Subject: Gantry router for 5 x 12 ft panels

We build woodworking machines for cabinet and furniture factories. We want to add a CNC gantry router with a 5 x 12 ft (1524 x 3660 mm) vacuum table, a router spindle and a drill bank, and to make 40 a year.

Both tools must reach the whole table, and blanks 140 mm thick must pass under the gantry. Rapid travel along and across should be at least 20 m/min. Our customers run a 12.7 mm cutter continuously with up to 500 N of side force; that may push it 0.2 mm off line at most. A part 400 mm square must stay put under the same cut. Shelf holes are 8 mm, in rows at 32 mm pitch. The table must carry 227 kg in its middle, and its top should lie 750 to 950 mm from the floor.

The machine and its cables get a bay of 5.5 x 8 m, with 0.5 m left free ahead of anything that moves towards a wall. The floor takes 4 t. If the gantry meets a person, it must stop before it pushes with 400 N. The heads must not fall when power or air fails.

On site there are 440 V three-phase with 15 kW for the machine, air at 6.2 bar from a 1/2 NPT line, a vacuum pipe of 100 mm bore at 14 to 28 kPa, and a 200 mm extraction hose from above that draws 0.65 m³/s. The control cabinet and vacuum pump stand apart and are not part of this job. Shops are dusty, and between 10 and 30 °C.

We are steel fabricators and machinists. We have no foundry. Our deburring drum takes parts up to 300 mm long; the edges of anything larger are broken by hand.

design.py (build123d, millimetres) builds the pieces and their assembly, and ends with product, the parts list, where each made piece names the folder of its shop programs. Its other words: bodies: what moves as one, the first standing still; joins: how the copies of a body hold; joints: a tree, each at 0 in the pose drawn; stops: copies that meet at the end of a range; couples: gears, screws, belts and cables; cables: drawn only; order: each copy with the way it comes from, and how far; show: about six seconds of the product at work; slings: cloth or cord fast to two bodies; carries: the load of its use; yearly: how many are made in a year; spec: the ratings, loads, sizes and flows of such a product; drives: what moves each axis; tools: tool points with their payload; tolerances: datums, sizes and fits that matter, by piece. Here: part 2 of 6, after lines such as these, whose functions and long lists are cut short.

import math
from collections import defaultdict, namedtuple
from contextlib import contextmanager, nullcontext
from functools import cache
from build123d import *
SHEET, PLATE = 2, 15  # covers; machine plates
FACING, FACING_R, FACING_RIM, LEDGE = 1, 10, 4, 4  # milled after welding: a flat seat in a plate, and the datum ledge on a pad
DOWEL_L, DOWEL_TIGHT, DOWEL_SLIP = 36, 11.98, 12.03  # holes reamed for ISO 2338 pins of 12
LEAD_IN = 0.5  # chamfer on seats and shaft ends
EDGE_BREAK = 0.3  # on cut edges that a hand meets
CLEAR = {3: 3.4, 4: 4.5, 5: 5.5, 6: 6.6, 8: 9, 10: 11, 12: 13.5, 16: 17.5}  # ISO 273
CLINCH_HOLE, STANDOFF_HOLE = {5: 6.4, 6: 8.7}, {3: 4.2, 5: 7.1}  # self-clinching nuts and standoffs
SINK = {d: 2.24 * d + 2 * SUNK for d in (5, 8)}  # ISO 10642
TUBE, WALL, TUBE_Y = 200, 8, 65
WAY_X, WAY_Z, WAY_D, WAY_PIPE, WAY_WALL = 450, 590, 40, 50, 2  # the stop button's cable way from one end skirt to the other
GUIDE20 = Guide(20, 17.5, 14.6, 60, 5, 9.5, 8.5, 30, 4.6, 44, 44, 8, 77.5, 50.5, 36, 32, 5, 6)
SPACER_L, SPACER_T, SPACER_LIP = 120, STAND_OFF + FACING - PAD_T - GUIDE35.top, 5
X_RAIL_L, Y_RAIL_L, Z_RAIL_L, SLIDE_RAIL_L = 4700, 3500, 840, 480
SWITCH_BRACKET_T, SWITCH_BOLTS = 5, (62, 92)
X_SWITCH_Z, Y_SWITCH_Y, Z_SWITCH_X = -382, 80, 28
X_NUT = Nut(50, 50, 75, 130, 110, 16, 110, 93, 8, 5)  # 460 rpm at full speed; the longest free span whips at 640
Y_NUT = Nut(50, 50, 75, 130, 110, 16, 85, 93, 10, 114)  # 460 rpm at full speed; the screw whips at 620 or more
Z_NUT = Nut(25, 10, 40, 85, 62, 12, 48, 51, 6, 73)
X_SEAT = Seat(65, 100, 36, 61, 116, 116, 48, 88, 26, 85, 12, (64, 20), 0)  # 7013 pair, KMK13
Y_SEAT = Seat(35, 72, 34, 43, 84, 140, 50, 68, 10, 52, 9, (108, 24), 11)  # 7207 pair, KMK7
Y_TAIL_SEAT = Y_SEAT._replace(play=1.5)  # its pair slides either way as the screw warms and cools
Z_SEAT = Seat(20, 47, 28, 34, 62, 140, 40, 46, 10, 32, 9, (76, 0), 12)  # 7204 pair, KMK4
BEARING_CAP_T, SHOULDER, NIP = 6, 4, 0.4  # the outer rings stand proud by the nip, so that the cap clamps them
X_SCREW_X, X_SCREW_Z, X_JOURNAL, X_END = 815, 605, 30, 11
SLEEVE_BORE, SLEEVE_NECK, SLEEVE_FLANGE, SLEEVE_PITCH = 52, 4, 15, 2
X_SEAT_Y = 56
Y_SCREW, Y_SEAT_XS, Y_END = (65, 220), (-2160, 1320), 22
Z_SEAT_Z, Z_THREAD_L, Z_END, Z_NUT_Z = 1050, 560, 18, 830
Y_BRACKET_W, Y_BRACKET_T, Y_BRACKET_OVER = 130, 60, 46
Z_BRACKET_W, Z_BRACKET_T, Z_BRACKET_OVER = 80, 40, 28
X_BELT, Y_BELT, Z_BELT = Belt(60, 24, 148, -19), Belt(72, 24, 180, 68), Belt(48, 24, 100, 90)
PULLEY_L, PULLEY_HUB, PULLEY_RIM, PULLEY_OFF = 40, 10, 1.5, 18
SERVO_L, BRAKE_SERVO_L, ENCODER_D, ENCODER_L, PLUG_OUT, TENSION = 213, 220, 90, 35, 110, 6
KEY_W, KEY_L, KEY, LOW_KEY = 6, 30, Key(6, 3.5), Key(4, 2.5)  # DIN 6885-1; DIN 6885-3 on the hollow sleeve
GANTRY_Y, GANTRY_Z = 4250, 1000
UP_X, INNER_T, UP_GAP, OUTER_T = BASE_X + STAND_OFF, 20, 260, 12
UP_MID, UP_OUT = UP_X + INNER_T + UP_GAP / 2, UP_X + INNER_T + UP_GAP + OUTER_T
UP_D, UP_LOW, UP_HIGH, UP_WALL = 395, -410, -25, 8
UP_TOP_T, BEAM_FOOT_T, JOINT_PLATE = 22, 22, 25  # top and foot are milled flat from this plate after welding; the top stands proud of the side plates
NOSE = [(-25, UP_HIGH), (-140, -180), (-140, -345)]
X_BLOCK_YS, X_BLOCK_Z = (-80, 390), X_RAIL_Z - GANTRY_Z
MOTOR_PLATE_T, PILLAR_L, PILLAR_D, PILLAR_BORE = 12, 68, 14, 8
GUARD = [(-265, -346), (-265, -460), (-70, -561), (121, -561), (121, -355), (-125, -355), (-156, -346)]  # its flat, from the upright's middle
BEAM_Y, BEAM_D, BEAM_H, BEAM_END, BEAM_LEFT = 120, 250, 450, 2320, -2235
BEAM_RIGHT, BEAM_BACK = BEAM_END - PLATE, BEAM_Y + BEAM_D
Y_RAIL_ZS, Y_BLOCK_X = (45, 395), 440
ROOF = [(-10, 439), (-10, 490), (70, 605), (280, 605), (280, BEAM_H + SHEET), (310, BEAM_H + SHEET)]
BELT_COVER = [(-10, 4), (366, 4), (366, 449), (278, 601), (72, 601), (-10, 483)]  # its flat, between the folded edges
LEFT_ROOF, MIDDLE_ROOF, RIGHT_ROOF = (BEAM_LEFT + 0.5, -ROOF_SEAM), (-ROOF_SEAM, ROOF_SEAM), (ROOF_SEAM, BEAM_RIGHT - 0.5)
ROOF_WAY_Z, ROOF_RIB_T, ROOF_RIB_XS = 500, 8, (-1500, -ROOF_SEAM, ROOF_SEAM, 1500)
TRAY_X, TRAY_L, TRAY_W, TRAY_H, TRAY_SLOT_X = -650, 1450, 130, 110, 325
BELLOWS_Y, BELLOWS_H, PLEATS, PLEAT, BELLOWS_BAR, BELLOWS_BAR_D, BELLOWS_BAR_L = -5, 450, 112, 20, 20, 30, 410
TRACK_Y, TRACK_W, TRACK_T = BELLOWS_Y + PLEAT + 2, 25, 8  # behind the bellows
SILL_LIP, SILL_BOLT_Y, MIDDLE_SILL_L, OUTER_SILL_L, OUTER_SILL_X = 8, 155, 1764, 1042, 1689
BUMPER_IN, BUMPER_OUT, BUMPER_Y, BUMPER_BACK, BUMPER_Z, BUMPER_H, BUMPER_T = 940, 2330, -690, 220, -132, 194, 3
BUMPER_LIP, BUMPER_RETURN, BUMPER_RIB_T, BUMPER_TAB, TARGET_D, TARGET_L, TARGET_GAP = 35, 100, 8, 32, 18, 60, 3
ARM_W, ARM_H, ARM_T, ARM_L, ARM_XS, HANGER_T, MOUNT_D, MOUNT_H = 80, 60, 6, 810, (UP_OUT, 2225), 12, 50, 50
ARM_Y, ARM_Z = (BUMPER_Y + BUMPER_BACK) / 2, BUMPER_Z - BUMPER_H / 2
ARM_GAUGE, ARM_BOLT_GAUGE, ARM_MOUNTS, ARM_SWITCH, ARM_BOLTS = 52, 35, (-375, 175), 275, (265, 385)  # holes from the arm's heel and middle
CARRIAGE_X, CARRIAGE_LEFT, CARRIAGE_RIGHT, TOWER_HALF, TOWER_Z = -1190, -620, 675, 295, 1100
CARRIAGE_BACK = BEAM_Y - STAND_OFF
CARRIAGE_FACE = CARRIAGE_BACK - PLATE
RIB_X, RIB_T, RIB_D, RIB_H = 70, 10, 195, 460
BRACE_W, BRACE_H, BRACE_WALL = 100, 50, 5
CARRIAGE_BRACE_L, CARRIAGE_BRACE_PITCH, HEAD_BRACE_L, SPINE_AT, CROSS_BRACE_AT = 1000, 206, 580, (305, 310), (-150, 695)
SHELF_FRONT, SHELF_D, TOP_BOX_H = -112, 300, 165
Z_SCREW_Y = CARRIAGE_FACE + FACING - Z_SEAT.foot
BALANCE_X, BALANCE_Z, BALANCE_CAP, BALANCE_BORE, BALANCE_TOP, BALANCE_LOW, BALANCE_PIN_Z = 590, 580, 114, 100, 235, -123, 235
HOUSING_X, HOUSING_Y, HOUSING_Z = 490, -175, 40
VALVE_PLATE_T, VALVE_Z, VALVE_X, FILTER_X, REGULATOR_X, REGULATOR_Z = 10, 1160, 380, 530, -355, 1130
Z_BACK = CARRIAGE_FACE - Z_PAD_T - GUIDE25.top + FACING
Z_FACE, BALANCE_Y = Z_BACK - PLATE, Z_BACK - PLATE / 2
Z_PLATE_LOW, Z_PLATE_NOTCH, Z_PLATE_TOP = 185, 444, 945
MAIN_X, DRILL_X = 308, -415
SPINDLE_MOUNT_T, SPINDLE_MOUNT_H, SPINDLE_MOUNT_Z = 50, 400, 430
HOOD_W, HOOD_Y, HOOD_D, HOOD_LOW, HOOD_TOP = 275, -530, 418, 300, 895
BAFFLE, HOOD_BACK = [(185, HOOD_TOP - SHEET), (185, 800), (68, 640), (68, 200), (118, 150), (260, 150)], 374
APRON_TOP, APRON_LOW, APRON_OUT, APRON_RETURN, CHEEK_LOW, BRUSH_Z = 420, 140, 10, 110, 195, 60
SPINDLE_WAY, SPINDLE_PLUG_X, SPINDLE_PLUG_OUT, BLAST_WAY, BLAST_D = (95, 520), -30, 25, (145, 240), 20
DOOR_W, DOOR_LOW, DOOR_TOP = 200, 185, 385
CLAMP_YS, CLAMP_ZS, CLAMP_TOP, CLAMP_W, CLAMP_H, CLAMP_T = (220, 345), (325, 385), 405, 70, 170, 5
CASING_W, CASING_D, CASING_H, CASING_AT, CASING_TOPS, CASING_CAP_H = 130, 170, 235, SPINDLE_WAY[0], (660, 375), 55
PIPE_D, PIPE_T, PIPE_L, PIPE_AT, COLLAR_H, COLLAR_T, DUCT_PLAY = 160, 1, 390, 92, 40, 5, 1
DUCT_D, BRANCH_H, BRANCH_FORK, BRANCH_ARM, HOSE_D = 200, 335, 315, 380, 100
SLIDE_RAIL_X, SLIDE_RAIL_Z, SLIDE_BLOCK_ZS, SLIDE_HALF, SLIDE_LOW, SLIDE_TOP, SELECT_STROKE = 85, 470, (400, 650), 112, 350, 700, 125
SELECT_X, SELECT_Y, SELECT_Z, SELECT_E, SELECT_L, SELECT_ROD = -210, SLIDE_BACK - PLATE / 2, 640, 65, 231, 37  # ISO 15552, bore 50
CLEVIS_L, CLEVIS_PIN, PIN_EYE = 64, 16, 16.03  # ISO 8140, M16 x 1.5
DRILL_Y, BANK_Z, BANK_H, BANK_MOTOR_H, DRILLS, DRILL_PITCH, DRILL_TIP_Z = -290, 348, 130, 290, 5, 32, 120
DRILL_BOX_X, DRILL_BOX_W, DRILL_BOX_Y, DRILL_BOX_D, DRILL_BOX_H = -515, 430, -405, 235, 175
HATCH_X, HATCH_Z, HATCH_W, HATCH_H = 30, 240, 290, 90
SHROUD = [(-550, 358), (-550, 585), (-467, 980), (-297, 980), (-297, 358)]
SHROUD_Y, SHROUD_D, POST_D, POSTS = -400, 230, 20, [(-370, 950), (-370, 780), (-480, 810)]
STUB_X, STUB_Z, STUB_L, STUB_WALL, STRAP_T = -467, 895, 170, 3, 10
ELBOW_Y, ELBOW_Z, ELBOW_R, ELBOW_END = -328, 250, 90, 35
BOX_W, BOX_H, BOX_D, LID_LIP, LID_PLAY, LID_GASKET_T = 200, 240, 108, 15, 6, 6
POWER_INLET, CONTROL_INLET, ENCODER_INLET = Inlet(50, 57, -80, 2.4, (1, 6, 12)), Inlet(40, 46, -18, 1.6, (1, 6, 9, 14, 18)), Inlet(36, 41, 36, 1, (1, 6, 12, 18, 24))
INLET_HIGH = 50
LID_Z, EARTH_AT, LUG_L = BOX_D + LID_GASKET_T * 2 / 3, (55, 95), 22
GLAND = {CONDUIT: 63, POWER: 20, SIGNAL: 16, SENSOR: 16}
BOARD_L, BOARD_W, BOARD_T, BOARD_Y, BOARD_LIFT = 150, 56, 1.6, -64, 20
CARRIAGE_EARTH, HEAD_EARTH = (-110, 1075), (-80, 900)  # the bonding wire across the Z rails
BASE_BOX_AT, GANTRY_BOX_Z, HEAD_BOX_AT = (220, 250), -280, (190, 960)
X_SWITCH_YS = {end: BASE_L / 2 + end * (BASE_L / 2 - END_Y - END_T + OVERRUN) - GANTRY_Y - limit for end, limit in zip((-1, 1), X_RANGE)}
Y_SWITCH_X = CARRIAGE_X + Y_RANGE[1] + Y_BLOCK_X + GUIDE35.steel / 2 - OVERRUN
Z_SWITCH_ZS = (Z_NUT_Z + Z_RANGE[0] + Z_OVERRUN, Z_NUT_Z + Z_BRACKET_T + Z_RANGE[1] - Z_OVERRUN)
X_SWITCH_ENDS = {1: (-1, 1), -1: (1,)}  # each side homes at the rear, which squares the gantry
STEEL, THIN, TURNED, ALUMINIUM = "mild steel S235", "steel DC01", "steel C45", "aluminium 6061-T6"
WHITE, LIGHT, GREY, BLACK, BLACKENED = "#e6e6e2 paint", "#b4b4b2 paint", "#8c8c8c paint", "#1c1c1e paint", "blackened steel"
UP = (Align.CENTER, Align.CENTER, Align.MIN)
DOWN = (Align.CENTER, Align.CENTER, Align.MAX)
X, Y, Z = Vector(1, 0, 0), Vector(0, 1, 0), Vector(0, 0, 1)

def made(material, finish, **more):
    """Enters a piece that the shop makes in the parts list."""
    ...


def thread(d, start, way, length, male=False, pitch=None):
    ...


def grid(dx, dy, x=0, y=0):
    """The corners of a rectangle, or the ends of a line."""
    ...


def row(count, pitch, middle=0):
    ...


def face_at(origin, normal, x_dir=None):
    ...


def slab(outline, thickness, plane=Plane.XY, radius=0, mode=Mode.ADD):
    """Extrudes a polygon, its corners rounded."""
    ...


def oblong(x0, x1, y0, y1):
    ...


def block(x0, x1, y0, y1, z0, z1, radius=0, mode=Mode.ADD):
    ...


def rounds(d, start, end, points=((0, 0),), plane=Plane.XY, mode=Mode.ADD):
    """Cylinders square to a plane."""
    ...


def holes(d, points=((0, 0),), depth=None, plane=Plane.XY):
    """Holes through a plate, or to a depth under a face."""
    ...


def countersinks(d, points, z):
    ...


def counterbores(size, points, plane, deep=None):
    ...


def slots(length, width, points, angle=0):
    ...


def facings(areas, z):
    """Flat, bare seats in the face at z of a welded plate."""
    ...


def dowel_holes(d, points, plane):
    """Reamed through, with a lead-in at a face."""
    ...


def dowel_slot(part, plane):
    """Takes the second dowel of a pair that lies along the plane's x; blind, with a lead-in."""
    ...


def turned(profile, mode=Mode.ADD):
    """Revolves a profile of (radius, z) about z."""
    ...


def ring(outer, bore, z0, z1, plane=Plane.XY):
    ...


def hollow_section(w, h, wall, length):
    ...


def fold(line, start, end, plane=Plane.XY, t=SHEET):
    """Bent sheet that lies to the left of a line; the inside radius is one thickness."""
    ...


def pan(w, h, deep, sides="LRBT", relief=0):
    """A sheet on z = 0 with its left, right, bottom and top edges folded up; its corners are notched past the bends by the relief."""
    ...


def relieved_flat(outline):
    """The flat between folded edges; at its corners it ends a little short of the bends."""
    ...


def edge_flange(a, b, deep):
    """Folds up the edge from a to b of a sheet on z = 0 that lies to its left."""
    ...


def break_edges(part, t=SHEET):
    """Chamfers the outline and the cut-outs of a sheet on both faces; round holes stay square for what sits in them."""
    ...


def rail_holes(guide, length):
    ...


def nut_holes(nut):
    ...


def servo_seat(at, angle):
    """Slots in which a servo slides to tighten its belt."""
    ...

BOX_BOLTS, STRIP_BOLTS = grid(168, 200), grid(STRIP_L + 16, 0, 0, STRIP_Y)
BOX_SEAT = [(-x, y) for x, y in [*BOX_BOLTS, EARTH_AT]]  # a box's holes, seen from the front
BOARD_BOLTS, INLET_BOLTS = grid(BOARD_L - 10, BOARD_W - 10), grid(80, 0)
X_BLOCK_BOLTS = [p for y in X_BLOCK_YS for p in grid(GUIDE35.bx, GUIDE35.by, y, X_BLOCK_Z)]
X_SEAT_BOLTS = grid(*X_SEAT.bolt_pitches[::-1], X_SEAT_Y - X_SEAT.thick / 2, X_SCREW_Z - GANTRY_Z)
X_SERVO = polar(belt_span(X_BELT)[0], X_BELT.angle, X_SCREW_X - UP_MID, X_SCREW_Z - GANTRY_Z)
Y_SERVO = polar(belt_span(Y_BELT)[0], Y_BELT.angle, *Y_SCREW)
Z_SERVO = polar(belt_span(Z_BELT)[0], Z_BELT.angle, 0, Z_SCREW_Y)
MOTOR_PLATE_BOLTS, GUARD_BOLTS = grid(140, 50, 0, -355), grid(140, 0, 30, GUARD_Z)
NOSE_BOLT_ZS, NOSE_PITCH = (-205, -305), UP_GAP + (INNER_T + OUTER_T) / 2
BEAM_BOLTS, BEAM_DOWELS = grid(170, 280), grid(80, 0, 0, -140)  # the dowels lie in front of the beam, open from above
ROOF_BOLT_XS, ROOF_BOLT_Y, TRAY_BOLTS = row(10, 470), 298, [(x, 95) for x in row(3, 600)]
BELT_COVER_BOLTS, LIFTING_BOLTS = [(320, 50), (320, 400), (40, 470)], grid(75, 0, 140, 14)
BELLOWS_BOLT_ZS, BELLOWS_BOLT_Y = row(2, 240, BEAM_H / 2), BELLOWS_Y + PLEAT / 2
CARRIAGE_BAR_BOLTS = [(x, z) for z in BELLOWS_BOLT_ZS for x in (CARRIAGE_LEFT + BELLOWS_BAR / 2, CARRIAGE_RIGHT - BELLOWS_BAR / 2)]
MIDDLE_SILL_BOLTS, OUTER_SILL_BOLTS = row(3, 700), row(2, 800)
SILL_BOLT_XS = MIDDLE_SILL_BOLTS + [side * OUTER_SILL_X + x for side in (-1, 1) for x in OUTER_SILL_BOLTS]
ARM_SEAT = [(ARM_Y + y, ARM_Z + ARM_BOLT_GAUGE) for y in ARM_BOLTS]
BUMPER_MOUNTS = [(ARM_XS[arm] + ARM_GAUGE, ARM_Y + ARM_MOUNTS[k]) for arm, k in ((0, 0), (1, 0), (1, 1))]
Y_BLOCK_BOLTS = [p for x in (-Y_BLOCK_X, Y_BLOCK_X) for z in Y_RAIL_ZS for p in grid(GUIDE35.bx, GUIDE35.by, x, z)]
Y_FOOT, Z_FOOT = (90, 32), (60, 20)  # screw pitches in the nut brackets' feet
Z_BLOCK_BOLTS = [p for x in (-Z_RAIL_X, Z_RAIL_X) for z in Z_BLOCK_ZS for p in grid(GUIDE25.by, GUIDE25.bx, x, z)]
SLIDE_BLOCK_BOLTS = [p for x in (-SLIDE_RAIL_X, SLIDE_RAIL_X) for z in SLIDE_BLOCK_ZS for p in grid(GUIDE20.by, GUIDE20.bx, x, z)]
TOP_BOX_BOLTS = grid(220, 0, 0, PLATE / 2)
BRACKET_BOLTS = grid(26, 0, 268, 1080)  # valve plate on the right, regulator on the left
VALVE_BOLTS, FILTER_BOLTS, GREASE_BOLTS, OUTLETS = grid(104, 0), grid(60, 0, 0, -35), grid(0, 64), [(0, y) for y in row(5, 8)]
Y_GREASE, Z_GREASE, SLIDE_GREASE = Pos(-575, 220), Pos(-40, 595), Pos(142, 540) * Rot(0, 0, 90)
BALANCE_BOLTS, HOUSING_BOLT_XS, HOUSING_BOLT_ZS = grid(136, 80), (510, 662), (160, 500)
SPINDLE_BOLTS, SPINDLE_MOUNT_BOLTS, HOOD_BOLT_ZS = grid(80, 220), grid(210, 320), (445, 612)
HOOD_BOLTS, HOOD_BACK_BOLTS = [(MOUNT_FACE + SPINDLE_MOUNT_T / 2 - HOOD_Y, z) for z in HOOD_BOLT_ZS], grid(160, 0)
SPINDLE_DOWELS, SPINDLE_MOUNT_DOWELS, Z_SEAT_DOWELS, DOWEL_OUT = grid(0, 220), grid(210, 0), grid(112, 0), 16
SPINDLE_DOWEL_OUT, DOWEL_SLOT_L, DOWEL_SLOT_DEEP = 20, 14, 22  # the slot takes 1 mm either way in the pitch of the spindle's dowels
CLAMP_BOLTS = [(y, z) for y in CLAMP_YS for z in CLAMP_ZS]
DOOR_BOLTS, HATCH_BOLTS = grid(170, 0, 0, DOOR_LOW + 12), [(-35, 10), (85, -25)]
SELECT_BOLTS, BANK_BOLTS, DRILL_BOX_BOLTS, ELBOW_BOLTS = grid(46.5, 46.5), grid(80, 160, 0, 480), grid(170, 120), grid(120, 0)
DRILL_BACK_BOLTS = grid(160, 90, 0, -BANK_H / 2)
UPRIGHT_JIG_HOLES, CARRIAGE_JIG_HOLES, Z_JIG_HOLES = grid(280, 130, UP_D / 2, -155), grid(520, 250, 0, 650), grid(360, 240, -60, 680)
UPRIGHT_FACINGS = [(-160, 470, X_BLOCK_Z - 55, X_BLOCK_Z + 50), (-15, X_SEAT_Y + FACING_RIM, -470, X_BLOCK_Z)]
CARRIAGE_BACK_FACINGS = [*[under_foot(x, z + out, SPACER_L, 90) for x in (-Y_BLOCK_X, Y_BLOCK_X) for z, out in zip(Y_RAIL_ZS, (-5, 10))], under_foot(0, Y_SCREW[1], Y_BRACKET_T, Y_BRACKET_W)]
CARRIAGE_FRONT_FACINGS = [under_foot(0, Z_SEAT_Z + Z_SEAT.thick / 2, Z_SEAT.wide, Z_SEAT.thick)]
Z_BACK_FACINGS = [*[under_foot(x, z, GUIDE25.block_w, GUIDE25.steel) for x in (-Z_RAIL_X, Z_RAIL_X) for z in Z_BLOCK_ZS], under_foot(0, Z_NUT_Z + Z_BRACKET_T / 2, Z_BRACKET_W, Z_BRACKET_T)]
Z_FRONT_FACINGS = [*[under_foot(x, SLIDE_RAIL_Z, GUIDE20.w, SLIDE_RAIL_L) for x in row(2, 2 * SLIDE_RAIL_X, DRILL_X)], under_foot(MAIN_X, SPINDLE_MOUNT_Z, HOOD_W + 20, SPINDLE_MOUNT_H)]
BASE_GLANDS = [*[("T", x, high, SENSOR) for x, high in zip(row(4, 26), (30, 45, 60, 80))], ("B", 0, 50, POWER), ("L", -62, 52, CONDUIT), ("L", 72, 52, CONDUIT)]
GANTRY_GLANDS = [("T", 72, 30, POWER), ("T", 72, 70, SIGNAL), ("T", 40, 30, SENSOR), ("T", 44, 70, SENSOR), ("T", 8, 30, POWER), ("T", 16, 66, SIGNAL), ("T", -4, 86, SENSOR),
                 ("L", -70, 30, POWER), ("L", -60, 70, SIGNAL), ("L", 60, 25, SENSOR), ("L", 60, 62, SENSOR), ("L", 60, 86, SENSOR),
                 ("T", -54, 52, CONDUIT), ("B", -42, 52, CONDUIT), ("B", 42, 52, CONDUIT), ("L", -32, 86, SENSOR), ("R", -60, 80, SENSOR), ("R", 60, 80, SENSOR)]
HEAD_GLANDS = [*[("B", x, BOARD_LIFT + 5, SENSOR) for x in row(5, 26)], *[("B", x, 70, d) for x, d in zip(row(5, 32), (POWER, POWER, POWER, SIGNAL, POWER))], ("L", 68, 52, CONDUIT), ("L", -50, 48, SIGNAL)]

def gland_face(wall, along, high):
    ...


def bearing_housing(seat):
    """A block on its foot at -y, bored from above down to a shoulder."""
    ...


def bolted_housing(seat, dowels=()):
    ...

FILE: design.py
@made(STEEL, BLACKENED)
def make_x_bearing_housing():
    with BuildPart() as part:
        bearing_housing(X_SEAT)
        holes(8, grid(*X_SEAT.bolt_pitches, 0, X_SEAT.thick / 2), 13, Plane.XZ.offset(X_SEAT.foot))
    return part.part


@made(STEEL, BLACKENED)
def make_y_bearing_housing():
    return bolted_housing(Y_SEAT)


@made(STEEL, BLACKENED)
def make_y_tail_housing():
    return bolted_housing(Y_TAIL_SEAT)


@made(STEEL, BLACKENED)
def make_z_bearing_housing():
    return bolted_housing(Z_SEAT, Z_SEAT_DOWELS)


def bearing_cap(seat, tongue=0):
    with BuildPart() as part:
        block(-seat.cap / 2, seat.cap / 2, -seat.cap / 2, seat.cap / 2 + tongue, 0, BEARING_CAP_T, 4)
        holes(seat.outer - 2 * SHOULDER)
        holes(CLEAR[6], grid(seat.cap_pitch, seat.cap_pitch))
    return part.part


@made(STEEL, BLACKENED)
def make_x_bearing_cap():
    return bearing_cap(X_SEAT)


@made(STEEL, BLACKENED)
def make_y_bearing_cap():
    return bearing_cap(Y_SEAT)


@made(STEEL, BLACKENED)
def make_z_bearing_cap():
    return bearing_cap(Z_SEAT, 16)  # its tongue shuts the shelf's notch against fingers


def bush(outer, bore, length):
    with BuildPart() as part:
        ring(outer, bore, 0, length)
        chamfer(part.edges().filter_by(GeomType.CIRCLE), LEAD_IN)
    return part.part


@made(TURNED, BLACKENED)
def make_x_distance_ring():
    return bush(X_SEAT.bore + 2 * SHOULDER, X_SEAT.bore + 0.2, X_SEAT.ring)


@made(TURNED, BLACKENED)
def make_y_distance_ring():
    return bush(Y_SEAT.bore + 2 * SHOULDER, Y_SEAT.bore + 0.2, Y_SEAT.ring)


@made(TURNED, BLACKENED)
def make_z_distance_ring():
    return bush(Z_SEAT.bore + 2 * SHOULDER, Z_SEAT.bore + 0.2, Z_SEAT.ring)


SLEEVE_FACE = -SLEEVE_NECK - SLEEVE_FLANGE
SLEEVE_THREAD = X_SEAT.thick + X_SEAT.ring + PULLEY_L
SLEEVE_END = SLEEVE_THREAD + X_SEAT.nut_t + 2


def keyway(radius, z, key=KEY):
    with BuildSketch(Plane.YZ.offset(radius - key.sunk)) as sketch:
        with Locations((0, z)):
            SlotOverall(KEY_L, KEY_W, rotation=90)
    extrude(sketch.sketch, key.high, mode=Mode.SUBTRACT)


@made(TURNED, "bright steel", threads=[thread(X_SEAT.bore, (0, 0, SLEEVE_END), -Z, X_SEAT.nut_t + 3, True, SLEEVE_PITCH)])
def make_nut_sleeve():
    """Carries the ball nut, the bearings and the pulley round the standing screw."""
    r, neck, shoulder, c = X_SEAT.bore / 2, X_SEAT.bore / 2 + SHOULDER, X_SEAT.thick - X_SEAT.pair, LEAD_IN
    with BuildPart() as part:
        turned([(X_NUT.body / 2 + c, SLEEVE_FACE), (X_NUT.flange / 2, SLEEVE_FACE), (X_NUT.flange / 2, -SLEEVE_NECK), (neck, -SLEEVE_NECK), (neck, shoulder), (r, shoulder),
                (r, SLEEVE_END - 2 * c), (r - 2 * c, SLEEVE_END), (SLEEVE_BORE / 2, SLEEVE_END), (SLEEVE_BORE / 2, SLEEVE_FACE + X_NUT.pilot + 1),
                (X_NUT.body / 2, SLEEVE_FACE + X_NUT.pilot + 1), (X_NUT.body / 2, SLEEVE_FACE + c)])
        holes(X_NUT.screw, nut_holes(X_NUT))
        keyway(r, SLEEVE_THREAD - PULLEY_L / 2, LOW_KEY)
    return part.part


def nut_bracket(nut, wide, thick, foot, over, pitches, bolt):
    with BuildPart() as part:
        block(-wide / 2, wide / 2, -foot, over, 0, thick)
        holes(nut.body)  # H7
        countersinks(nut.body + 2 * LEAD_IN, [(0, 0)], thick)
        holes(nut.screw, nut_holes(nut), 18, Plane.XY.offset(thick))
        holes(bolt, grid(*pitches, 0, thick / 2), 2 * bolt - 2, Plane.XZ.offset(foot))
    return part.part


@made(STEEL, BLACKENED)
def make_y_nut_bracket():
    return nut_bracket(Y_NUT, Y_BRACKET_W, Y_BRACKET_T, Y_SCREW[0] - CARRIAGE_BACK, Y_BRACKET_OVER, Y_FOOT, 10)


@made(STEEL, BLACKENED)
def make_z_nut_bracket():
    return nut_bracket(Z_NUT, Z_BRACKET_W, Z_BRACKET_T, Z_SCREW_Y - Z_BACK, Z_BRACKET_OVER, Z_FOOT, 8)


# ---------------------------------------------------------------- gantry

def nose_holes(thickness):
    holes(5, [(z, -thickness / 2) for z in NOSE_BOLT_ZS], 10, face_at((NOSE[-1][0], 0, 0), -X))


def inner_plate(side):
    low, rail, tail = X_SCREW_Z - GANTRY_Z - X_SEAT.wide / 2, X_BLOCK_Z, X_BLOCK_YS[1] + SPACER_L / 2
    inside = INNER_T * (side < 0)
    with BuildPart() as part:
        slab([*NOSE, (0, NOSE[-1][1]), (0, low), (X_SEAT_Y, low), (X_SEAT_Y + 40, UP_LOW), (UP_D, UP_LOW), (tail, rail - 40), (tail, rail + 40), (UP_D, rail + 105), (UP_D, UP_HIGH)], INNER_T, radius=3)
        break_edges(part, INNER_T)
        facings(UPRIGHT_FACINGS, inside)
        holes(CLEAR[8], X_BLOCK_BOLTS + X_SEAT_BOLTS + UPRIGHT_JIG_HOLES)
        dowel_holes(DOWEL_SLIP, [(y, 0) for y in X_BLOCK_YS], face_at((0, rail, inside + side * FACING), -Z * side))
        holes(5, [(X_SWITCH_YS[end], X_SWITCH_Z + z) for end in X_SWITCH_ENDS[side] for z in SWITCH_BOLTS])
        nose_holes(INNER_T)
    return part.part


@made(STEEL, WHITE)
def make_inner_plate():
    return inner_plate(1)


@made(STEEL, WHITE)
def make_left_inner_plate():
    return inner_plate(-1)


@made(STEEL, WHITE)
def make_outer_plate():
    key_holes = [(y, z) for y, z in X_BLOCK_BOLTS if y < UP_D - 20]
    with BuildPart() as part:
        slab([*NOSE, (0, NOSE[-1][1]), (0, UP_LOW + 10), (UP_D, UP_LOW + 10), (UP_D, UP_HIGH)], OUTER_T, radius=3)
        holes(14, key_holes)
        slots(X_SEAT.bolt_pitches[1] + 14, 14, [(X_SEAT_Y - X_SEAT.thick / 2, X_SEAT_BOLTS[1][1])])
        break_edges(part, OUTER_T)
        chamfer([edge for edge in part.edges() if edge.is_closed], EDGE_BREAK)
        holes(10, ARM_SEAT)
        nose_holes(OUTER_T)
    return part.part


def upright_wall():
    block(-UP_GAP / 2, UP_GAP / 2, UP_LOW + 10, -BEAM_FOOT_T - UP_TOP_T, 0, UP_WALL)


@made(STEEL, WHITE)
def make_front_wall():
    with BuildPart() as part:
        upright_wall()
        holes(8, MOTOR_PLATE_BOLTS)
    return part.part


@made(STEEL, WHITE)
def make_rear_wall():
    with BuildPart() as part:
        upright_wall()
        holes(6, [(x, GANTRY_BOX_Z + z) for x, z in BOX_SEAT])
        break_edges(part, UP_WALL)
    return part.part


@made(STEEL, WHITE)
def make_upright_top():
    with BuildPart() as part:
        Box(UP_GAP, UP_D, UP_TOP_T, align=UP)
        holes(CLEAR[16], BEAM_BOLTS)
        holes(DOWEL_TIGHT, BEAM_DOWELS)
    return part.part


@made(STEEL, WHITE)
def make_beam_foot():
    with BuildPart() as part:
        Box(UP_GAP + 2 * OUTER_T, UP_D, BEAM_FOOT_T, align=UP)
        break_edges(part, BEAM_FOOT_T)
        holes(16, BEAM_BOLTS)
        dowel_holes(DOWEL_TIGHT, BEAM_DOWELS, Plane.XY.offset(BEAM_FOOT_T))
    return part.part


@made(THIN, WHITE)
def make_nose_cover():
    half = (NOSE_PITCH + OUTER_T) / 2
    with BuildPart() as part:
        fold(NOSE[::-1], -half, half, Plane.YZ)
        holes(CLEAR[5], [p for z in NOSE_BOLT_ZS for p in grid(NOSE_PITCH, 0, 0, z)], plane=Plane.XZ)
        break_edges(part)
    return part.part


@made(STEEL, BLACK)
def make_motor_plate():  # also the back of the belt guard
    inner, outer, low, top = GUARD[0][0], X_SERVO[0] + 78, X_SERVO[1] - 75, -312
    beside, under = X_SCREW_X - UP_MID + X_SEAT.cap_pitch / 2 + 7, X_SCREW_Z - GANTRY_Z - X_SEAT.cap_pitch / 2 - 7
    with BuildPart() as part:
        slab([(-90, top), (-90, NOSE[-1][1] - 4), (beside, NOSE[-1][1] - 4), (beside, under), (inner, under), GUARD[1], (-80, low), (outer, low), (outer, top)], MOTOR_PLATE_T, radius=5)
        servo_seat(X_SERVO, X_BELT.angle)
        holes(CLEAR[8], MOTOR_PLATE_BOLTS)
        holes(6, GUARD_BOLTS)
        break_edges(part, MOTOR_PLATE_T)
    return part.part


def belt_guard(side):
    """Shuts in both pulleys; for service it slides forward along the standing screw."""
    outline = [(side * x, -z) for x, z in GUARD]
    with BuildPart() as part:
        relieved_flat(outline)
        for k, edge in enumerate(zip(outline[-1:] + outline, outline[:-1])):
            edge_flange(*edge[::-side], PILLAR_L + SHEET + 6 * (k < 2))  # two reach on toward the bearing cap
        holes(X_NUT.d + 8, [(side * (X_SCREW_X - UP_MID), GANTRY_Z - X_SCREW_Z)])
        holes(CLEAR[6], [(side * x, -z) for x, z in GUARD_BOLTS])
        break_edges(part)
    return part.part


@made(THIN, BLACK)
def make_right_belt_guard():
    return belt_guard(1)


@made(THIN, BLACK)
def make_left_belt_guard():
    return belt_guard(-1)


@made(STEEL, "zinc steel")
def make_pillar():
    with BuildPart() as part:
        ring(PILLAR_D, PILLAR_BORE, 0, PILLAR_L)
    return part.part


@made(STEEL, WHITE)
def make_beam():
    along = lambda x: x - BEAM_LEFT
    with BuildPart() as part:
        hollow_section(BEAM_D, BEAM_H, WALL, along(BEAM_RIGHT))
        holes(5, [(along(x), Y_SWITCH_Y + y - BEAM_Y - BEAM_D / 2) for x in (-Y_SWITCH_X, Y_SWITCH_X) for y in SWITCH_BOLTS], WALL, Plane(Y * BEAM_H / 2, Z, Y))
        holes(5, [(along(x), ROOF_BOLT_Y - BEAM_Y - BEAM_D / 2) for x in ROOF_BOLT_XS], WALL, Plane(Y * BEAM_H / 2, Z, Y))
        holes(5, [(SILL_BOLT_Y - BEAM_Y - BEAM_D / 2, along(x)) for x in SILL_BOLT_XS], WALL, Plane.XZ.offset(BEAM_H / 2))
        holes(5, [(z - BEAM_H / 2, along(tray + x)) for tray in row(2, TRAY_L, TRAY_X) for x, z in TRAY_BOLTS], WALL, Plane.YZ.offset(BEAM_D / 2))
    return part.part


@made(STEEL, WHITE)
def make_end_plate():
    front, back = ROOF[0][0], BEAM_BACK + TRAY_W
    with BuildPart() as part:
        slab([(front, -10), (back, -10), (back, 330), (BEAM_BACK + 10, 330), (BEAM_BACK + 10, BEAM_H + 10), (ROOF[3][0], BEAM_H + 10), *ROOF[3:0:-1]], PLATE, radius=4)
        holes(10, LIFTING_BOLTS)
        holes(CLEAR[5], [(BELLOWS_BOLT_Y, z) for z in BELLOWS_BOLT_ZS])
        break_edges(part, PLATE)
    return part.part


@made(STEEL, WHITE)
def make_drive_plate():
    with BuildPart() as part:
        slab([(ROOF[0][0], 0), (BEAM_BACK, 0), (BEAM_BACK, BEAM_H), *ROOF[3:0:-1]], PLATE, radius=4)
        servo_seat(Y_SERVO, Y_BELT.angle)
        holes(Y_END + 10, [Y_SCREW])
        holes(100, [(BEAM_Y + BEAM_D / 2, BEAM_H / 2)])  # vents the beam
        holes(6, BELT_COVER_BOLTS)
        holes(CLEAR[5], [(BELLOWS_BOLT_Y, z) for z in BELLOWS_BOLT_ZS])
        break_edges(part, PLATE)
    return part.part


@made(STEEL, WHITE)
def make_roof_rib():
    back, top = ROOF[3][0] - 4, ROOF[3][1] - SHEET
    with BuildPart() as part:
        slab([(TRACK_Y + TRACK_T, BEAM_H), (back, BEAM_H), (back, top), (ROOF[2][0] + 4, top), (BELLOWS_Y, ROOF[1][1] - 2), (TRACK_Y + TRACK_T, BEAM_H + 24)], ROOF_RIB_T, radius=3)
        holes(80, [(170, 525)])
    return part.part


def roof(x0, x1):
    middle = (x0 + x1) / 2
    fold(ROOF[::-1], x0 - middle, x1 - middle, Plane.YZ)
    holes(CLEAR[5], [(x - middle, ROOF_BOLT_Y) for x in ROOF_BOLT_XS if x0 < x < x1], plane=Plane.XY.offset(BEAM_H))
    for x in (-Y_SWITCH_X, Y_SWITCH_X):
        if x0 < x < x1:
            holes(WAY_D, [(x - middle, ROOF_WAY_Z)], SHEET, Plane.XZ.offset(SHEET - ROOF[3][0]))
    return middle


@made(THIN, WHITE)
def make_right_roof():
    with BuildPart() as part:
        roof(*RIGHT_ROOF)
        break_edges(part)
    return part.part


@made(THIN, WHITE)
def make_middle_roof():
    with BuildPart() as part:
        roof(*MIDDLE_ROOF)
        break_edges(part)
    return part.part


@made(THIN, WHITE)
def make_left_roof():
    with BuildPart() as part:
        plugs = BEAM_LEFT + SERVO_L - roof(*LEFT_ROOF)
        block(plugs - 55, plugs + 40, ROOF[3][0] - 10, BEAM_BACK, 0, Y_SERVO[1] + 25, mode=Mode.SUBTRACT)  # round the servo's plugs
        break_edges(part)
    return part.part


@made(THIN, WHITE)
def make_belt_cover():
    with BuildPart() as part:
        relieved_flat(BELT_COVER)
        for edge in zip(BELT_COVER[-1:] + BELT_COVER, BELT_COVER):
            edge_flange(*edge, PILLAR_L + SHEET)
        holes(CLEAR[6], BELT_COVER_BOLTS)
        break_edges(part)
    return part.part


@made(THIN, WHITE)
def make_cable_tray():
    with BuildPart() as part:
        fold([(0, TRAY_H), (0, 0), (TRAY_W, 0), (TRAY_W, TRAY_H - 30)], -TRAY_L / 2, TRAY_L / 2, Plane.YZ)
        holes(CLEAR[5], TRAY_BOLTS, plane=Plane.XZ)
        slots(500, TRAY_W - 30, [(TRAY_SLOT_X, TRAY_W / 2)])
        break_edges(part)
    return part.part


@made(ALUMINIUM, BLACK)
def make_bellows_bar():
    with BuildPart() as part:
        Box(BELLOWS_BAR, BELLOWS_BAR_L, BELLOWS_BAR_D, align=DOWN)
        holes(5, [(0, z - BEAM_H / 2) for z in BELLOWS_BOLT_ZS], 14)
    return part.part


@made(STEEL, WHITE)
def make_bellows_track():
    with BuildPart() as part:
        Box(TRACK_W, TRACK_T, BEAM_RIGHT - BEAM_LEFT, align=UP)
    return part.part


def sill(length, bolts):
    """The bellows slide on it; its lip and the roof's guide them in front, and the two tracks behind."""
    with BuildPart() as part:
        fold([(BELLOWS_Y - 5, SILL_LIP), (BELLOWS_Y - 5, -SHEET), (SILL_BOLT_Y + 15, -SHEET)], -length / 2, length / 2, Plane.YZ)
        holes(CLEAR[5], [(x, SILL_BOLT_Y) for x in bolts])
        break_edges(part)
    return part.part


@made(THIN, BLACK)
def make_middle_sill():
    return sill(MIDDLE_SILL_L, MIDDLE_SILL_BOLTS)


@made(THIN, BLACK)
def make_outer_sill():
    return sill(OUTER_SILL_L, OUTER_SILL_BOLTS)


@made(THIN, GREY)
def make_bumper():
    wide, deep = BUMPER_OUT - BUMPER_IN, BUMPER_BACK - BUMPER_Y
    with BuildPart() as part:
        fold([(-wide, BUMPER_LIP), (-wide, 0), (0, 0), (0, deep), (-BUMPER_RETURN, deep)], -BUMPER_H / 2, BUMPER_H / 2, t=BUMPER_T)
        break_edges(part, BUMPER_T)
    return part.part


@made(STEEL, GREY)
def make_bumper_rib():
    """Stiffens the band; its tabs sit on the rubber mounts and carry the switches' targets."""
    inner, outer = [x + ARM_GAUGE - BUMPER_OUT for x in ARM_XS]
    middle, start, end, edge = ARM_Y - BUMPER_Y, BUMPER_IN - BUMPER_OUT + BUMPER_T + 1, BUMPER_BACK - BUMPER_Y - BUMPER_T - 1, BUMPER_T + BUMPER_LIP
    tip, front, rear = middle - ARM_SWITCH + BUMPER_TAB, middle + ARM_MOUNTS[0] + BUMPER_TAB, middle + ARM_MOUNTS[1] - BUMPER_TAB
    with BuildPart() as part:
        slab([(start, BUMPER_T), (-BUMPER_T, BUMPER_T), (-BUMPER_T, end), (outer - BUMPER_TAB, end), (outer - BUMPER_TAB, rear), (-edge, rear), (-edge, front), (outer - BUMPER_TAB, front), (outer - BUMPER_TAB, edge),
              (inner + BUMPER_TAB, edge), (inner + BUMPER_TAB, tip), (inner - BUMPER_TAB, tip), (inner - BUMPER_TAB, edge), (start, edge)], BUMPER_RIB_T, radius=6)
        holes(CLEAR[10], [(x - BUMPER_OUT, y - BUMPER_Y) for x, y in BUMPER_MOUNTS])
        break_edges(part, BUMPER_RIB_T)
    return part.part


@made(STEEL, GREY)
def make_bumper_target():
    with BuildPart() as part:
        rounds(TARGET_D, 0, TARGET_L)
    return part.part


@made(STEEL, GREY, threads=[thread(18, (ARM_GAUGE, 0, z), Y, ARM_T) for z in row(2, 2 * ARM_SWITCH)])
def make_bumper_arm():  # alike at both ends, so that it serves left and right
    with BuildPart() as part:
        slab([(0, 0), (ARM_W, 0), (ARM_W, ARM_T), (ARM_T, ARM_T), (ARM_T, ARM_H), (0, ARM_H)], ARM_L, Plane.XY.offset(-ARM_L / 2))
        chamfer(part.edges().filter_by(Plane.XY), EDGE_BREAK)
        holes(10, [p for z in ARM_MOUNTS for p in grid(0, 2 * z, ARM_GAUGE)], plane=Plane.XZ)
        holes(18, grid(0, 2 * ARM_SWITCH, ARM_GAUGE), plane=Plane.XZ)
        holes(CLEAR[10], [p for z in ARM_BOLTS for p in grid(0, 2 * z, ARM_BOLT_GAUGE)], plane=Plane.YZ)
    return part.part


@made(STEEL, WHITE)
def make_bumper_hanger():
    front, back = ARM_SEAT[0][0] - 20, ARM_Y + ARM_L / 2
    with BuildPart() as part:
        slab([(front, ARM_Z), (back, ARM_Z), (back, -30), (BEAM_BACK - 20, -15), (BEAM_BACK - 20, 0), (BEAM_Y - 40, 0), (front, ARM_Z + ARM_H)], HANGER_T, radius=3)
        holes(10, ARM_SEAT)
        break_edges(part, HANGER_T)
    return part.part


# ---------------------------------------------------------------- carriage

def manifold_seat(at):
    """A grease manifold's outlets reach through the plate."""
    holes(6, GREASE_BOLTS, plane=Plane(at))
    slots(48, 16, [tuple(at.position)[:2]], 90 + at.orientation.Z)


@made(STEEL, BLACK, threads=[thread(18, (Z_SWITCH_X, z, 0), Z, PLATE) for z in Z_SWITCH_ZS])
def make_carriage_plate():
    left, right, top = CARRIAGE_LEFT, CARRIAGE_RIGHT, BEAM_H - 10
    with BuildPart() as part:
        slab([(left, 5), (right, 5), (right, BALANCE_Z + 10), (HOUSING_X, BALANCE_Z + 10), (TOWER_HALF, 680), (TOWER_HALF, TOWER_Z), (-TOWER_HALF, TOWER_Z), (-TOWER_HALF, 680), (-HOUSING_X, top), (left, top)], PLATE, radius=5)
        break_edges(part, PLATE)
        facings(CARRIAGE_BACK_FACINGS, 0)
        facings(CARRIAGE_FRONT_FACINGS, PLATE)
        holes(CLEAR[8], Y_BLOCK_BOLTS + CARRIAGE_JIG_HOLES)
        dowel_holes(DOWEL_SLIP, grid(2 * Y_BLOCK_X, 0), face_at((0, Y_RAIL_ZS[1], FACING), -Z))
        dowel_holes(DOWEL_TIGHT, Z_SEAT_DOWELS, face_at((0, Z_SEAT_Z + Z_SEAT.thick / 2, PLATE - FACING), Z))
        holes(18, [(Z_SWITCH_X, z) for z in Z_SWITCH_ZS])
        holes(CLEAR[10], grid(*Y_FOOT[::-1], 0, Y_SCREW[1]))
        holes(CLEAR[5], CARRIAGE_BAR_BOLTS)
        holes(8, grid(*Z_SEAT.bolt_pitches, 0, Z_SEAT_Z + Z_SEAT.thick / 2))
        holes(6, [(side * x, z) for side in (-1, 1) for x, z in BRACKET_BOLTS])
        holes(6, [(HEAD_BOX_AT[0] + x, HEAD_BOX_AT[1] + z) for x, z in BOX_SEAT])
        holes(6, [CARRIAGE_EARTH])
        manifold_seat(Y_GREASE)
        holes(5, [(z, PLATE / 2) for z in HOUSING_BOLT_ZS], 10, Plane.YZ.offset(right))
    return part.part


def brace(length):
    with BuildPart() as part:
        hollow_section(BRACE_W, BRACE_H, BRACE_WALL, length)
    return part.part


@made(STEEL, BLACK)
def make_carriage_brace():
    return brace(CARRIAGE_BRACE_L)


@made(STEEL, BLACK)
def make_head_brace():
    return brace(HEAD_BRACE_L)


@made(STEEL, BLACK)
def make_tower_rib():
    with BuildPart() as part:
        slab([(0, 0), (0, -RIB_H), (25, -RIB_H), (RIB_D, -40), (RIB_D, 0)], RIB_T)
        holes(90, [(80, -100)])
        break_edges(part, RIB_T)
    return part.part

@made(STEEL, BLACK)
def make_tower_shelf():
    middle = SHELF_FRONT + SHELF_D / 2
    with BuildPart() as part:
        block(-TOWER_HALF, TOWER_HALF, SHELF_FRONT, SHELF_FRONT + SHELF_D, 0, PLATE, 5)
        block(-36, 36, SHELF_FRONT - 10, CARRIAGE_FACE - 2, 0, PLATE, 5, Mode.SUBTRACT)  # round the Z screw
        servo_seat(Z_SERVO, Z_BELT.angle)
        break_edges(part, PLATE)
        for side in (X, -X):
            holes(5, TOP_BOX_BOLTS, 10, Plane(side * TOWER_HALF + Y * middle, Z.cross(side), side))
    return part.part


@made(THIN, BLACK)
def make_top_box():
    with BuildPart() as part:
        pan(2 * (TOWER_HALF + SHEET), SHELF_D + 2 * SHEET + 1, TOP_BOX_H, relief=EDGE_BREAK)
        rounds(CLEAR[5], -TOWER_HALF - SHEET, TOWER_HALF + SHEET, [(y, TOP_BOX_H - z) for y, z in TOP_BOX_BOLTS], Plane.YZ, Mode.SUBTRACT)
        break_edges(part)
    return part.part


@made(STEEL, BLACK)
def make_balance_shelf():
    half = BALANCE_CAP / 2 + 1
    with BuildPart() as part:
        block(HOUSING_X - BALANCE_X, CARRIAGE_RIGHT - BALANCE_X, HOUSING_Y - BALANCE_Y, CARRIAGE_FACE - BALANCE_Y, 0, PLATE, 3)
        block(-half, half, -half, half, 0, PLATE, 6, Mode.SUBTRACT)
        holes(8, BALANCE_BOLTS)
        holes(5, [(x - BALANCE_X, PLATE / 2) for x in HOUSING_BOLT_XS], 10, Plane.XZ.offset(BALANCE_Y - HOUSING_Y))
    return part.part


@made(THIN, BLACK)
def make_balance_housing():
    with BuildPart() as part:
        fold([(HOUSING_X - CARRIAGE_RIGHT, -SHEET), (SHEET, -SHEET), (SHEET, CARRIAGE_BACK - HOUSING_Y)], HOUSING_Z, BALANCE_Z)
        holes(CLEAR[5], [(x - CARRIAGE_RIGHT, BALANCE_Z - PLATE / 2) for x in HOUSING_BOLT_XS], plane=Plane.XZ)
        holes(CLEAR[5], [(CARRIAGE_BACK - PLATE / 2 - HOUSING_Y, z) for z in HOUSING_BOLT_ZS], plane=Plane.YZ)
        break_edges(part)
    return part.part


@made(STEEL, GREY)
def make_valve_plate():
    low = BRACKET_BOLTS[0][1] - 15
    with BuildPart() as part:
        slab([(240, low), (340, low), (340, VALVE_Z - 50), (FILTER_X + 42, VALVE_Z - 50), (FILTER_X + 42, VALVE_Z + 20), (TOWER_HALF + 10, VALVE_Z + 20), (TOWER_HALF + 10, low + 30), (240, low + 30)], VALVE_PLATE_T, radius=4)
        holes(CLEAR[6], BRACKET_BOLTS)
        holes(6, [(VALVE_X + x, VALVE_Z + z) for x, z in VALVE_BOLTS] + [(FILTER_X + x, VALVE_Z + z) for x, z in FILTER_BOLTS])
        break_edges(part, VALVE_PLATE_T)
    return part.part


# ---------------------------------------------------------------- heads

@made(STEEL, BLACK)
def make_z_plate():
    left, right, low, arm = DRILL_X - 120, MAIN_X + HOOD_W / 2, Z_PLATE_LOW, BALANCE_PIN_Z
    with BuildPart() as part:
        slab([(left, low), (DRILL_X + 140, low), (DRILL_X + 140, Z_PLATE_NOTCH), (right - HOOD_W, Z_PLATE_NOTCH), (right - HOOD_W, arm - 25), (BALANCE_X + 25, arm - 25), (BALANCE_X + 25, arm + 25),
              (BALANCE_X - 40, arm + 25), (right, arm + 70), (right, 880), (TOWER_HALF, Z_PLATE_TOP), (-TOWER_HALF, Z_PLATE_TOP), (POSTS[0][0] + 40, POSTS[0][1] + 15), (left + 90, POSTS[0][1] + 15), (left, 730)], PLATE, radius=8)
        block(368, 425, 770, 850, 0, PLATE, 15, Mode.SUBTRACT)  # lets cooling air in to the spindle
        break_edges(part, PLATE)
        facings(Z_BACK_FACINGS, 0)
        facings(Z_FRONT_FACINGS, PLATE)
        holes(CLEAR[8], Z_BLOCK_BOLTS + Z_JIG_HOLES)
        countersinks(SINK[8] + 2 * FACING, Z_BLOCK_BOLTS, PLATE)
        dowel_holes(DOWEL_TIGHT, SPINDLE_MOUNT_DOWELS, face_at((MAIN_X, SPINDLE_MOUNT_Z, PLATE - FACING), Z))
        manifold_seat(Z_GREASE)
        holes(CLEAR[8], grid(*Z_FOOT, 0, Z_NUT_Z + Z_BRACKET_T / 2))
        holes(6, [HEAD_EARTH])
        holes(PIN_EYE, [(BALANCE_X, arm)])
        countersinks(PIN_EYE + 2 * LEAD_IN, [(BALANCE_X, arm)], PLATE)
        holes(10, [(MAIN_X + x, SPINDLE_MOUNT_Z + z) for x, z in SPINDLE_MOUNT_BOLTS])
        holes(GUIDE20.screw, [p for z, _ in rail_holes(GUIDE20, SLIDE_RAIL_L) for p in grid(2 * SLIDE_RAIL_X, 0, DRILL_X, SLIDE_RAIL_Z + z)])
    return part.part


@made(STEEL, BLACK)
def make_cylinder_lug():
    with BuildPart() as part:
        block(-40, 40, -40, Z_FACE - SELECT_Y, 0, PLATE, 3)
        holes(40.5)
        holes(CLEAR[8], SELECT_BOLTS)
    return part.part


@made(STEEL, BLACK)
def make_stop_lug():
    with BuildPart() as part:
        block(-25, 25, -15, Z_FACE - SELECT_Y, 0, PLATE, 3)
        holes(10)
    return part.part


@made(STEEL, BLACK)
def make_shroud_post():
    length = Z_FACE - SHROUD_Y - SHEET
    with BuildPart() as part:
        rounds(POST_D, 0, length)
        holes(6, depth=18, plane=Plane.XY.offset(length))
    return part.part


@made(ALUMINIUM, "aluminium")
def make_spindle_mount():
    """The spindle's lower dowel sits in a reamed hole; the upper one, in an upright slot, keeps it plumb. The Z plate's dowels enter a hole and a level slot."""
    half, (lower, upper) = HOOD_W / 2 - SHEET, SPINDLE_DOWELS
    hole, slot = [face_at((*point, SPINDLE_MOUNT_T), Z) for point in SPINDLE_MOUNT_DOWELS]
    with BuildPart() as part:
        Box(2 * half, SPINDLE_MOUNT_H, SPINDLE_MOUNT_T, align=UP)
        with BuildSketch():
            with Locations(upper):
                SlotOverall(DOWEL_SLOT_L, DOWEL_SLIP, rotation=90)
        extrude(amount=DOWEL_SLOT_DEEP, mode=Mode.SUBTRACT)
        chamfer(part.faces().sort_by(Axis.Z)[0].inner_wires().edges(), LEAD_IN)
        dowel_slot(part, slot)
        counterbores(8, SPINDLE_BOLTS, Plane.XY.offset(SPINDLE_MOUNT_T))
        holes(CLEAR[10], SPINDLE_MOUNT_BOLTS)
        dowel_holes(DOWEL_SLIP, [(0, 0)], face_at((*lower, 0), -Z))
        dowel_holes(DOWEL_SLIP, [(0, 0)], hole)
        holes(5, HOOD_BACK_BOLTS, 12, face_at((0, -SPINDLE_MOUNT_H / 2, SPINDLE_MOUNT_T / 2), -Y))
        for side in (X, -X):
            holes(5, [(z - SPINDLE_MOUNT_Z, 0) for z in HOOD_BOLT_ZS], 12, face_at(side * half + Z * SPINDLE_MOUNT_T / 2, side))
    return part.part


@made(STEEL, BLACK)
def make_drill_slide():
    pin, tip = SELECT_Z - SELECT_ROD - CLEVIS_L, SELECT_X - DRILL_X + 25
    with BuildPart() as part:
        slab([(-SLIDE_HALF, SLIDE_LOW), (SLIDE_HALF, SLIDE_LOW), (SLIDE_HALF, pin - 60), (tip, pin - 25), (tip, pin + 25), (SLIDE_HALF, pin + 25), (SLIDE_HALF, SLIDE_TOP), (-SLIDE_HALF, SLIDE_TOP)], PLATE, radius=6)
        holes(CLEAR[5], SLIDE_BLOCK_BOLTS)
        holes(CLEAR[8], BANK_BOLTS)
        manifold_seat(SLIDE_GREASE)
        break_edges(part, PLATE)
        holes(PIN_EYE, [(SELECT_X - DRILL_X, pin)])
        countersinks(PIN_EYE + 2 * LEAD_IN, [(SELECT_X - DRILL_X, pin)], PLATE)
    return part.part


@made(THIN, LIGHT)
def make_hood_front():
    """Front and right side of the main hood."""
    with BuildPart() as part:
        fold([(-HOOD_W / 2, 0), (HOOD_W / 2, 0), (HOOD_W / 2, HOOD_D)], HOOD_LOW, HOOD_TOP)
        holes(CLEAR[5], HOOD_BOLTS, plane=Plane.YZ)
        holes(CLINCH_HOLE[5], CLAMP_BOLTS, plane=Plane.YZ)
        break_edges(part)
    return part.part


@made(THIN, LIGHT)
def make_hood_top():
    """Top and left side of the main hood."""
    inner = HOOD_W / 2 - SHEET
    with BuildPart() as part:
        fold([(inner, HOOD_TOP), (-HOOD_W / 2, HOOD_TOP), (-HOOD_W / 2, HOOD_LOW)], -HOOD_D, -SHEET, Plane.XZ)
        slab([(inner - 3, SHEET), (inner, SHEET), (inner, SHEET + 3)], HOOD_TOP, mode=Mode.SUBTRACT)
        holes(PIPE_D - 2 * COLLAR_T - 4, [(0, PIPE_AT)], plane=Plane.XY.offset(HOOD_TOP))
        holes(CLEAR[5], HOOD_BOLTS, plane=Plane.YZ)
        holes(CLINCH_HOLE[5], CLAMP_BOLTS, plane=Plane.YZ)
        holes(WAY_D, [SPINDLE_WAY], plane=Plane.YZ)
        block(-HOOD_W, 0, Z_FACE - BRACE_H - 2 - HOOD_Y, HOOD_D, *row(2, BRACE_W + 12, CROSS_BRACE_AT[1]), mode=Mode.SUBTRACT)  # round the brace
        break_edges(part)
    return part.part


@made(THIN, LIGHT)
def make_hood_baffle():
    with BuildPart() as part:
        fold(BAFFLE, SHEET - HOOD_W / 2, HOOD_W / 2 - SHEET, Plane.YZ)
        block(-HOOD_W / 2, 2 * SHEET - HOOD_W / 2, 0, HOOD_D, HOOD_TOP - 2 * SHEET, HOOD_TOP, mode=Mode.SUBTRACT)  # clears the hood's bend
    return part.part


@made(THIN, LIGHT)
def make_hood_back():  # carries the brush behind the cutter
    top = SPINDLE_MOUNT_Z - SPINDLE_MOUNT_H / 2
    with BuildPart() as part:
        fold([(HOOD_D, top), (HOOD_BACK, top), (HOOD_BACK, CHEEK_LOW)], SHEET - HOOD_W / 2, HOOD_W / 2 - SHEET, Plane.YZ)
        holes(CLEAR[5], HOOD_BACK_BOLTS, plane=face_at((0, HOOD_BOLTS[0][0], top), Z))
    return part.part


def rolled(outer, thickness, length, screw_zs=()):
    with BuildPart() as part:
        ring(outer, outer - 2 * thickness, 0, length)
        for z, d in screw_zs:
            holes(d, [(0, z)], plane=Plane.YZ)
    return part.part


@made(THIN, LIGHT)
def make_hood_collar():
    return rolled(PIPE_D - 2 * PIPE_T - DUCT_PLAY, COLLAR_T, COLLAR_H, [(COLLAR_H / 2, 5)])


@made("galvanised steel DX51D", "zinc steel")
def make_dust_pipe():
    return rolled(PIPE_D, PIPE_T, PIPE_L, [(COLLAR_H / 2, CLEAR[5]), (PIPE_L - COLLAR_H / 2, CLEAR[5])])


@made(THIN, LIGHT)
def make_hood_apron():
    half = HOOD_W / 2 + SHEET
    with BuildPart() as part:
        fold([(-half, APRON_RETURN), (-half, -APRON_OUT), (half, -APRON_OUT), (half, APRON_RETURN)], APRON_LOW, APRON_TOP)
        slab(oblong(30 - DOOR_W / 2, DOOR_W / 2 - 30, DOOR_LOW + 10, HOOD_LOW), 20, Plane.XZ, 8, Mode.SUBTRACT)  # for clearing the duct's mouth
        holes(CLINCH_HOLE[5], DOOR_BOLTS, plane=Plane.XZ)
    return part.part


@made(THIN, LIGHT)
def make_hood_cheek():
    with BuildPart() as part:
        block(APRON_RETURN, HOOD_D, CHEEK_LOW, APRON_TOP, 0, SHEET)
        slots(30, CLEAR[5], CLAMP_BOLTS, 90)  # set the brushes' height
        holes(BLAST_D, [BLAST_WAY])
        break_edges(part)
    return part.part


@made(STEEL, LIGHT)
def make_hood_clamp():
    with BuildPart() as part:
        block(-CLAMP_W / 2, CLAMP_W / 2, -CLAMP_H, 0, 0, CLAMP_T, 4)
        holes(CLEAR[5], [(0, z - CLAMP_TOP) for z in CLAMP_ZS])
    return part.part


@made(THIN, LIGHT)
def make_hood_door():
    with BuildPart() as part:
        fold([(0, DOOR_LOW), (0, DOOR_TOP), (-16, DOOR_TOP)], -DOOR_W / 2, DOOR_W / 2, Plane.YZ)
        holes(CLEAR[5], DOOR_BOLTS, plane=Plane.XZ)
    return part.part


@made(THIN, LIGHT)
def make_side_casing():
    """Shields the spindle's lead (above) and the air blast's tube (below) where they enter the hood."""
    with BuildPart() as part:
        pan(CASING_D, CASING_H, CASING_W, "LRT")
        block(-CASING_D, CASING_D, -CASING_H, 70 - CASING_H / 2, CASING_W - 4, CASING_W, mode=Mode.SUBTRACT)  # clears the brushes
        holes(WAY_D, [(0, -CASING_W / 2)], SHEET, face_at((0, CASING_H / 2, 0), Y))
    return part.part


@made(THIN, LIGHT)
def make_casing_cap():
    with BuildPart() as part:
        pan(CASING_D + 2 * SHEET, CASING_W + SHEET, CASING_CAP_H, "LRT")
        holes(WAY_D + 10)
    return part.part


@made(THIN, LIGHT)
def make_shroud_front():
    """Front and right side of the drill motor's shroud."""
    outline = [(x - DRILL_X, z) for x, z in SHROUD]
    (right, top), (_, low) = outline[3:]
    with BuildPart() as part:
        slab([*outline[:3], (right - 20, top), (right - 20, low)], SHEET, Plane.XZ.offset(-SHEET))
        fold([(right - 30, 0), (right, 0), (right, SHROUD_D)], low, top)
        slab(oblong(-125, 70, 520, 535), 20, Plane.XZ.offset(-10), 4, Mode.SUBTRACT)  # vent
        holes(CLEAR[6], [(x - DRILL_X, z) for x, z in POSTS], plane=Plane.XZ)
        break_edges(part)
    return part.part


@made(THIN, LIGHT)
def make_shroud_side():
    """Top and slanted left side of the drill motor's shroud."""
    line = [(x - DRILL_X, z) for x, z in SHROUD[:3]] + [(SHROUD[3][0] - SHEET - DRILL_X, SHROUD[3][1])]
    with BuildPart() as part:
        fold(line[::-1], -SHROUD_D, -SHEET, Plane.XZ)
        slab([(line[3][0] - 3, SHEET), (line[3][0], SHEET), (line[3][0], SHEET + 3)], line[3][1], mode=Mode.SUBTRACT)
        break_edges(part)
    return part.part


@made(STEEL, LIGHT)
def make_stub_strap():
    with BuildPart() as part:
        block(-25, POSTS[0][0] - STUB_X + 20, -15, 15, 0, STRAP_T, 4)
        holes(CLEAR[6], [(POSTS[0][0] - STUB_X, 0)])
    return part.part


@made(STEEL, LIGHT)
def make_hose_stub():
    with BuildPart() as part:
        ring(HOSE_D, HOSE_D - 2 * STUB_WALL, 0, STUB_L)
    return part.part


@made(THIN, LIGHT)
def make_drill_box():
    """Lies upside down here; its open side faces -y."""
    x, y = DRILL_X - DRILL_BOX_X, DRILL_BOX_Y + DRILL_BOX_D / 2 - DRILL_Y
    with BuildPart() as part:
        pan(DRILL_BOX_W, DRILL_BOX_D, DRILL_BOX_H, "LRT", EDGE_BREAK)
        block(x - 72, x + 72, -DRILL_BOX_D, y + 72, 0, SHEET, 20, Mode.SUBTRACT)  # round the motor
        holes(CLEAR[5], [(x + u, y + v) for u, v in DRILL_BOX_BOLTS])
        inlet = face_at((-DRILL_BOX_W / 2, y + DRILL_Y - ELBOW_Y, BANK_Z + SHEET - ELBOW_Z), -X)
        holes(HOSE_D - 2, depth=SHEET, plane=inlet)
        holes(CLINCH_HOLE[5], ELBOW_BOLTS, SHEET, inlet)
        hatch = face_at((HATCH_X, DRILL_BOX_D / 2, BANK_Z + SHEET - HATCH_Z), Y)
        slab(oblong(-20, 135, -12, 35), -SHEET, hatch, 8, Mode.SUBTRACT)  # the way to the drills
        holes(CLINCH_HOLE[5], HATCH_BOLTS, SHEET, hatch)
        break_edges(part)
    return part.part


@made(THIN, LIGHT)
def make_drill_back():  # closes the drill box
    with BuildPart() as part:
        block(*row(2, DRILL_BOX_W - 4 * SHEET, DRILL_BOX_X - DRILL_X), SHEET - DRILL_BOX_H, -1, 0, SHEET)
        holes(CLEAR[5], DRILL_BACK_BOLTS)
        break_edges(part)
    return part.part


@made(THIN, LIGHT)
def make_drill_hatch():
    with BuildPart() as part:
        block(-HATCH_W / 2, HATCH_W / 2, -HATCH_H / 2, HATCH_H / 2, 0, SHEET, 4)
        holes(CLEAR[5], HATCH_BOLTS)
    return part.part


# ---------------------------------------------------------------- junction boxes and board

def junction_box(glands):
    pan(BOX_W, BOX_H, BOX_D)  # its corners are caulked with seam sealer before painting
    holes(CLEAR[6], [*BOX_BOLTS, EARTH_AT])
    holes(STANDOFF_HOLE[5], STRIP_BOLTS)
    for wall, along, high, lead in glands:
        holes(GLAND[lead] + 0.5, depth=SHEET, plane=gland_face(wall, along, high))


@made(THIN, LIGHT)
def make_base_box():
    with BuildPart() as part:
        junction_box(BASE_GLANDS)
        for inlet in (POWER_INLET, CONTROL_INLET, ENCODER_INLET):
            holes(inlet.d + 0.5, depth=SHEET, plane=gland_face("R", inlet.along, INLET_HIGH))
    return part.part


@made(THIN, BLACK)
def make_gantry_box():
    with BuildPart() as part:
        junction_box(GANTRY_GLANDS)
    return part.part


@made(THIN, BLACK)
def make_head_box():
    with BuildPart() as part:
        junction_box(HEAD_GLANDS)
        holes(STANDOFF_HOLE[3], [(x, BOARD_Y + y) for x, y in BOARD_BOLTS])
    return part.part
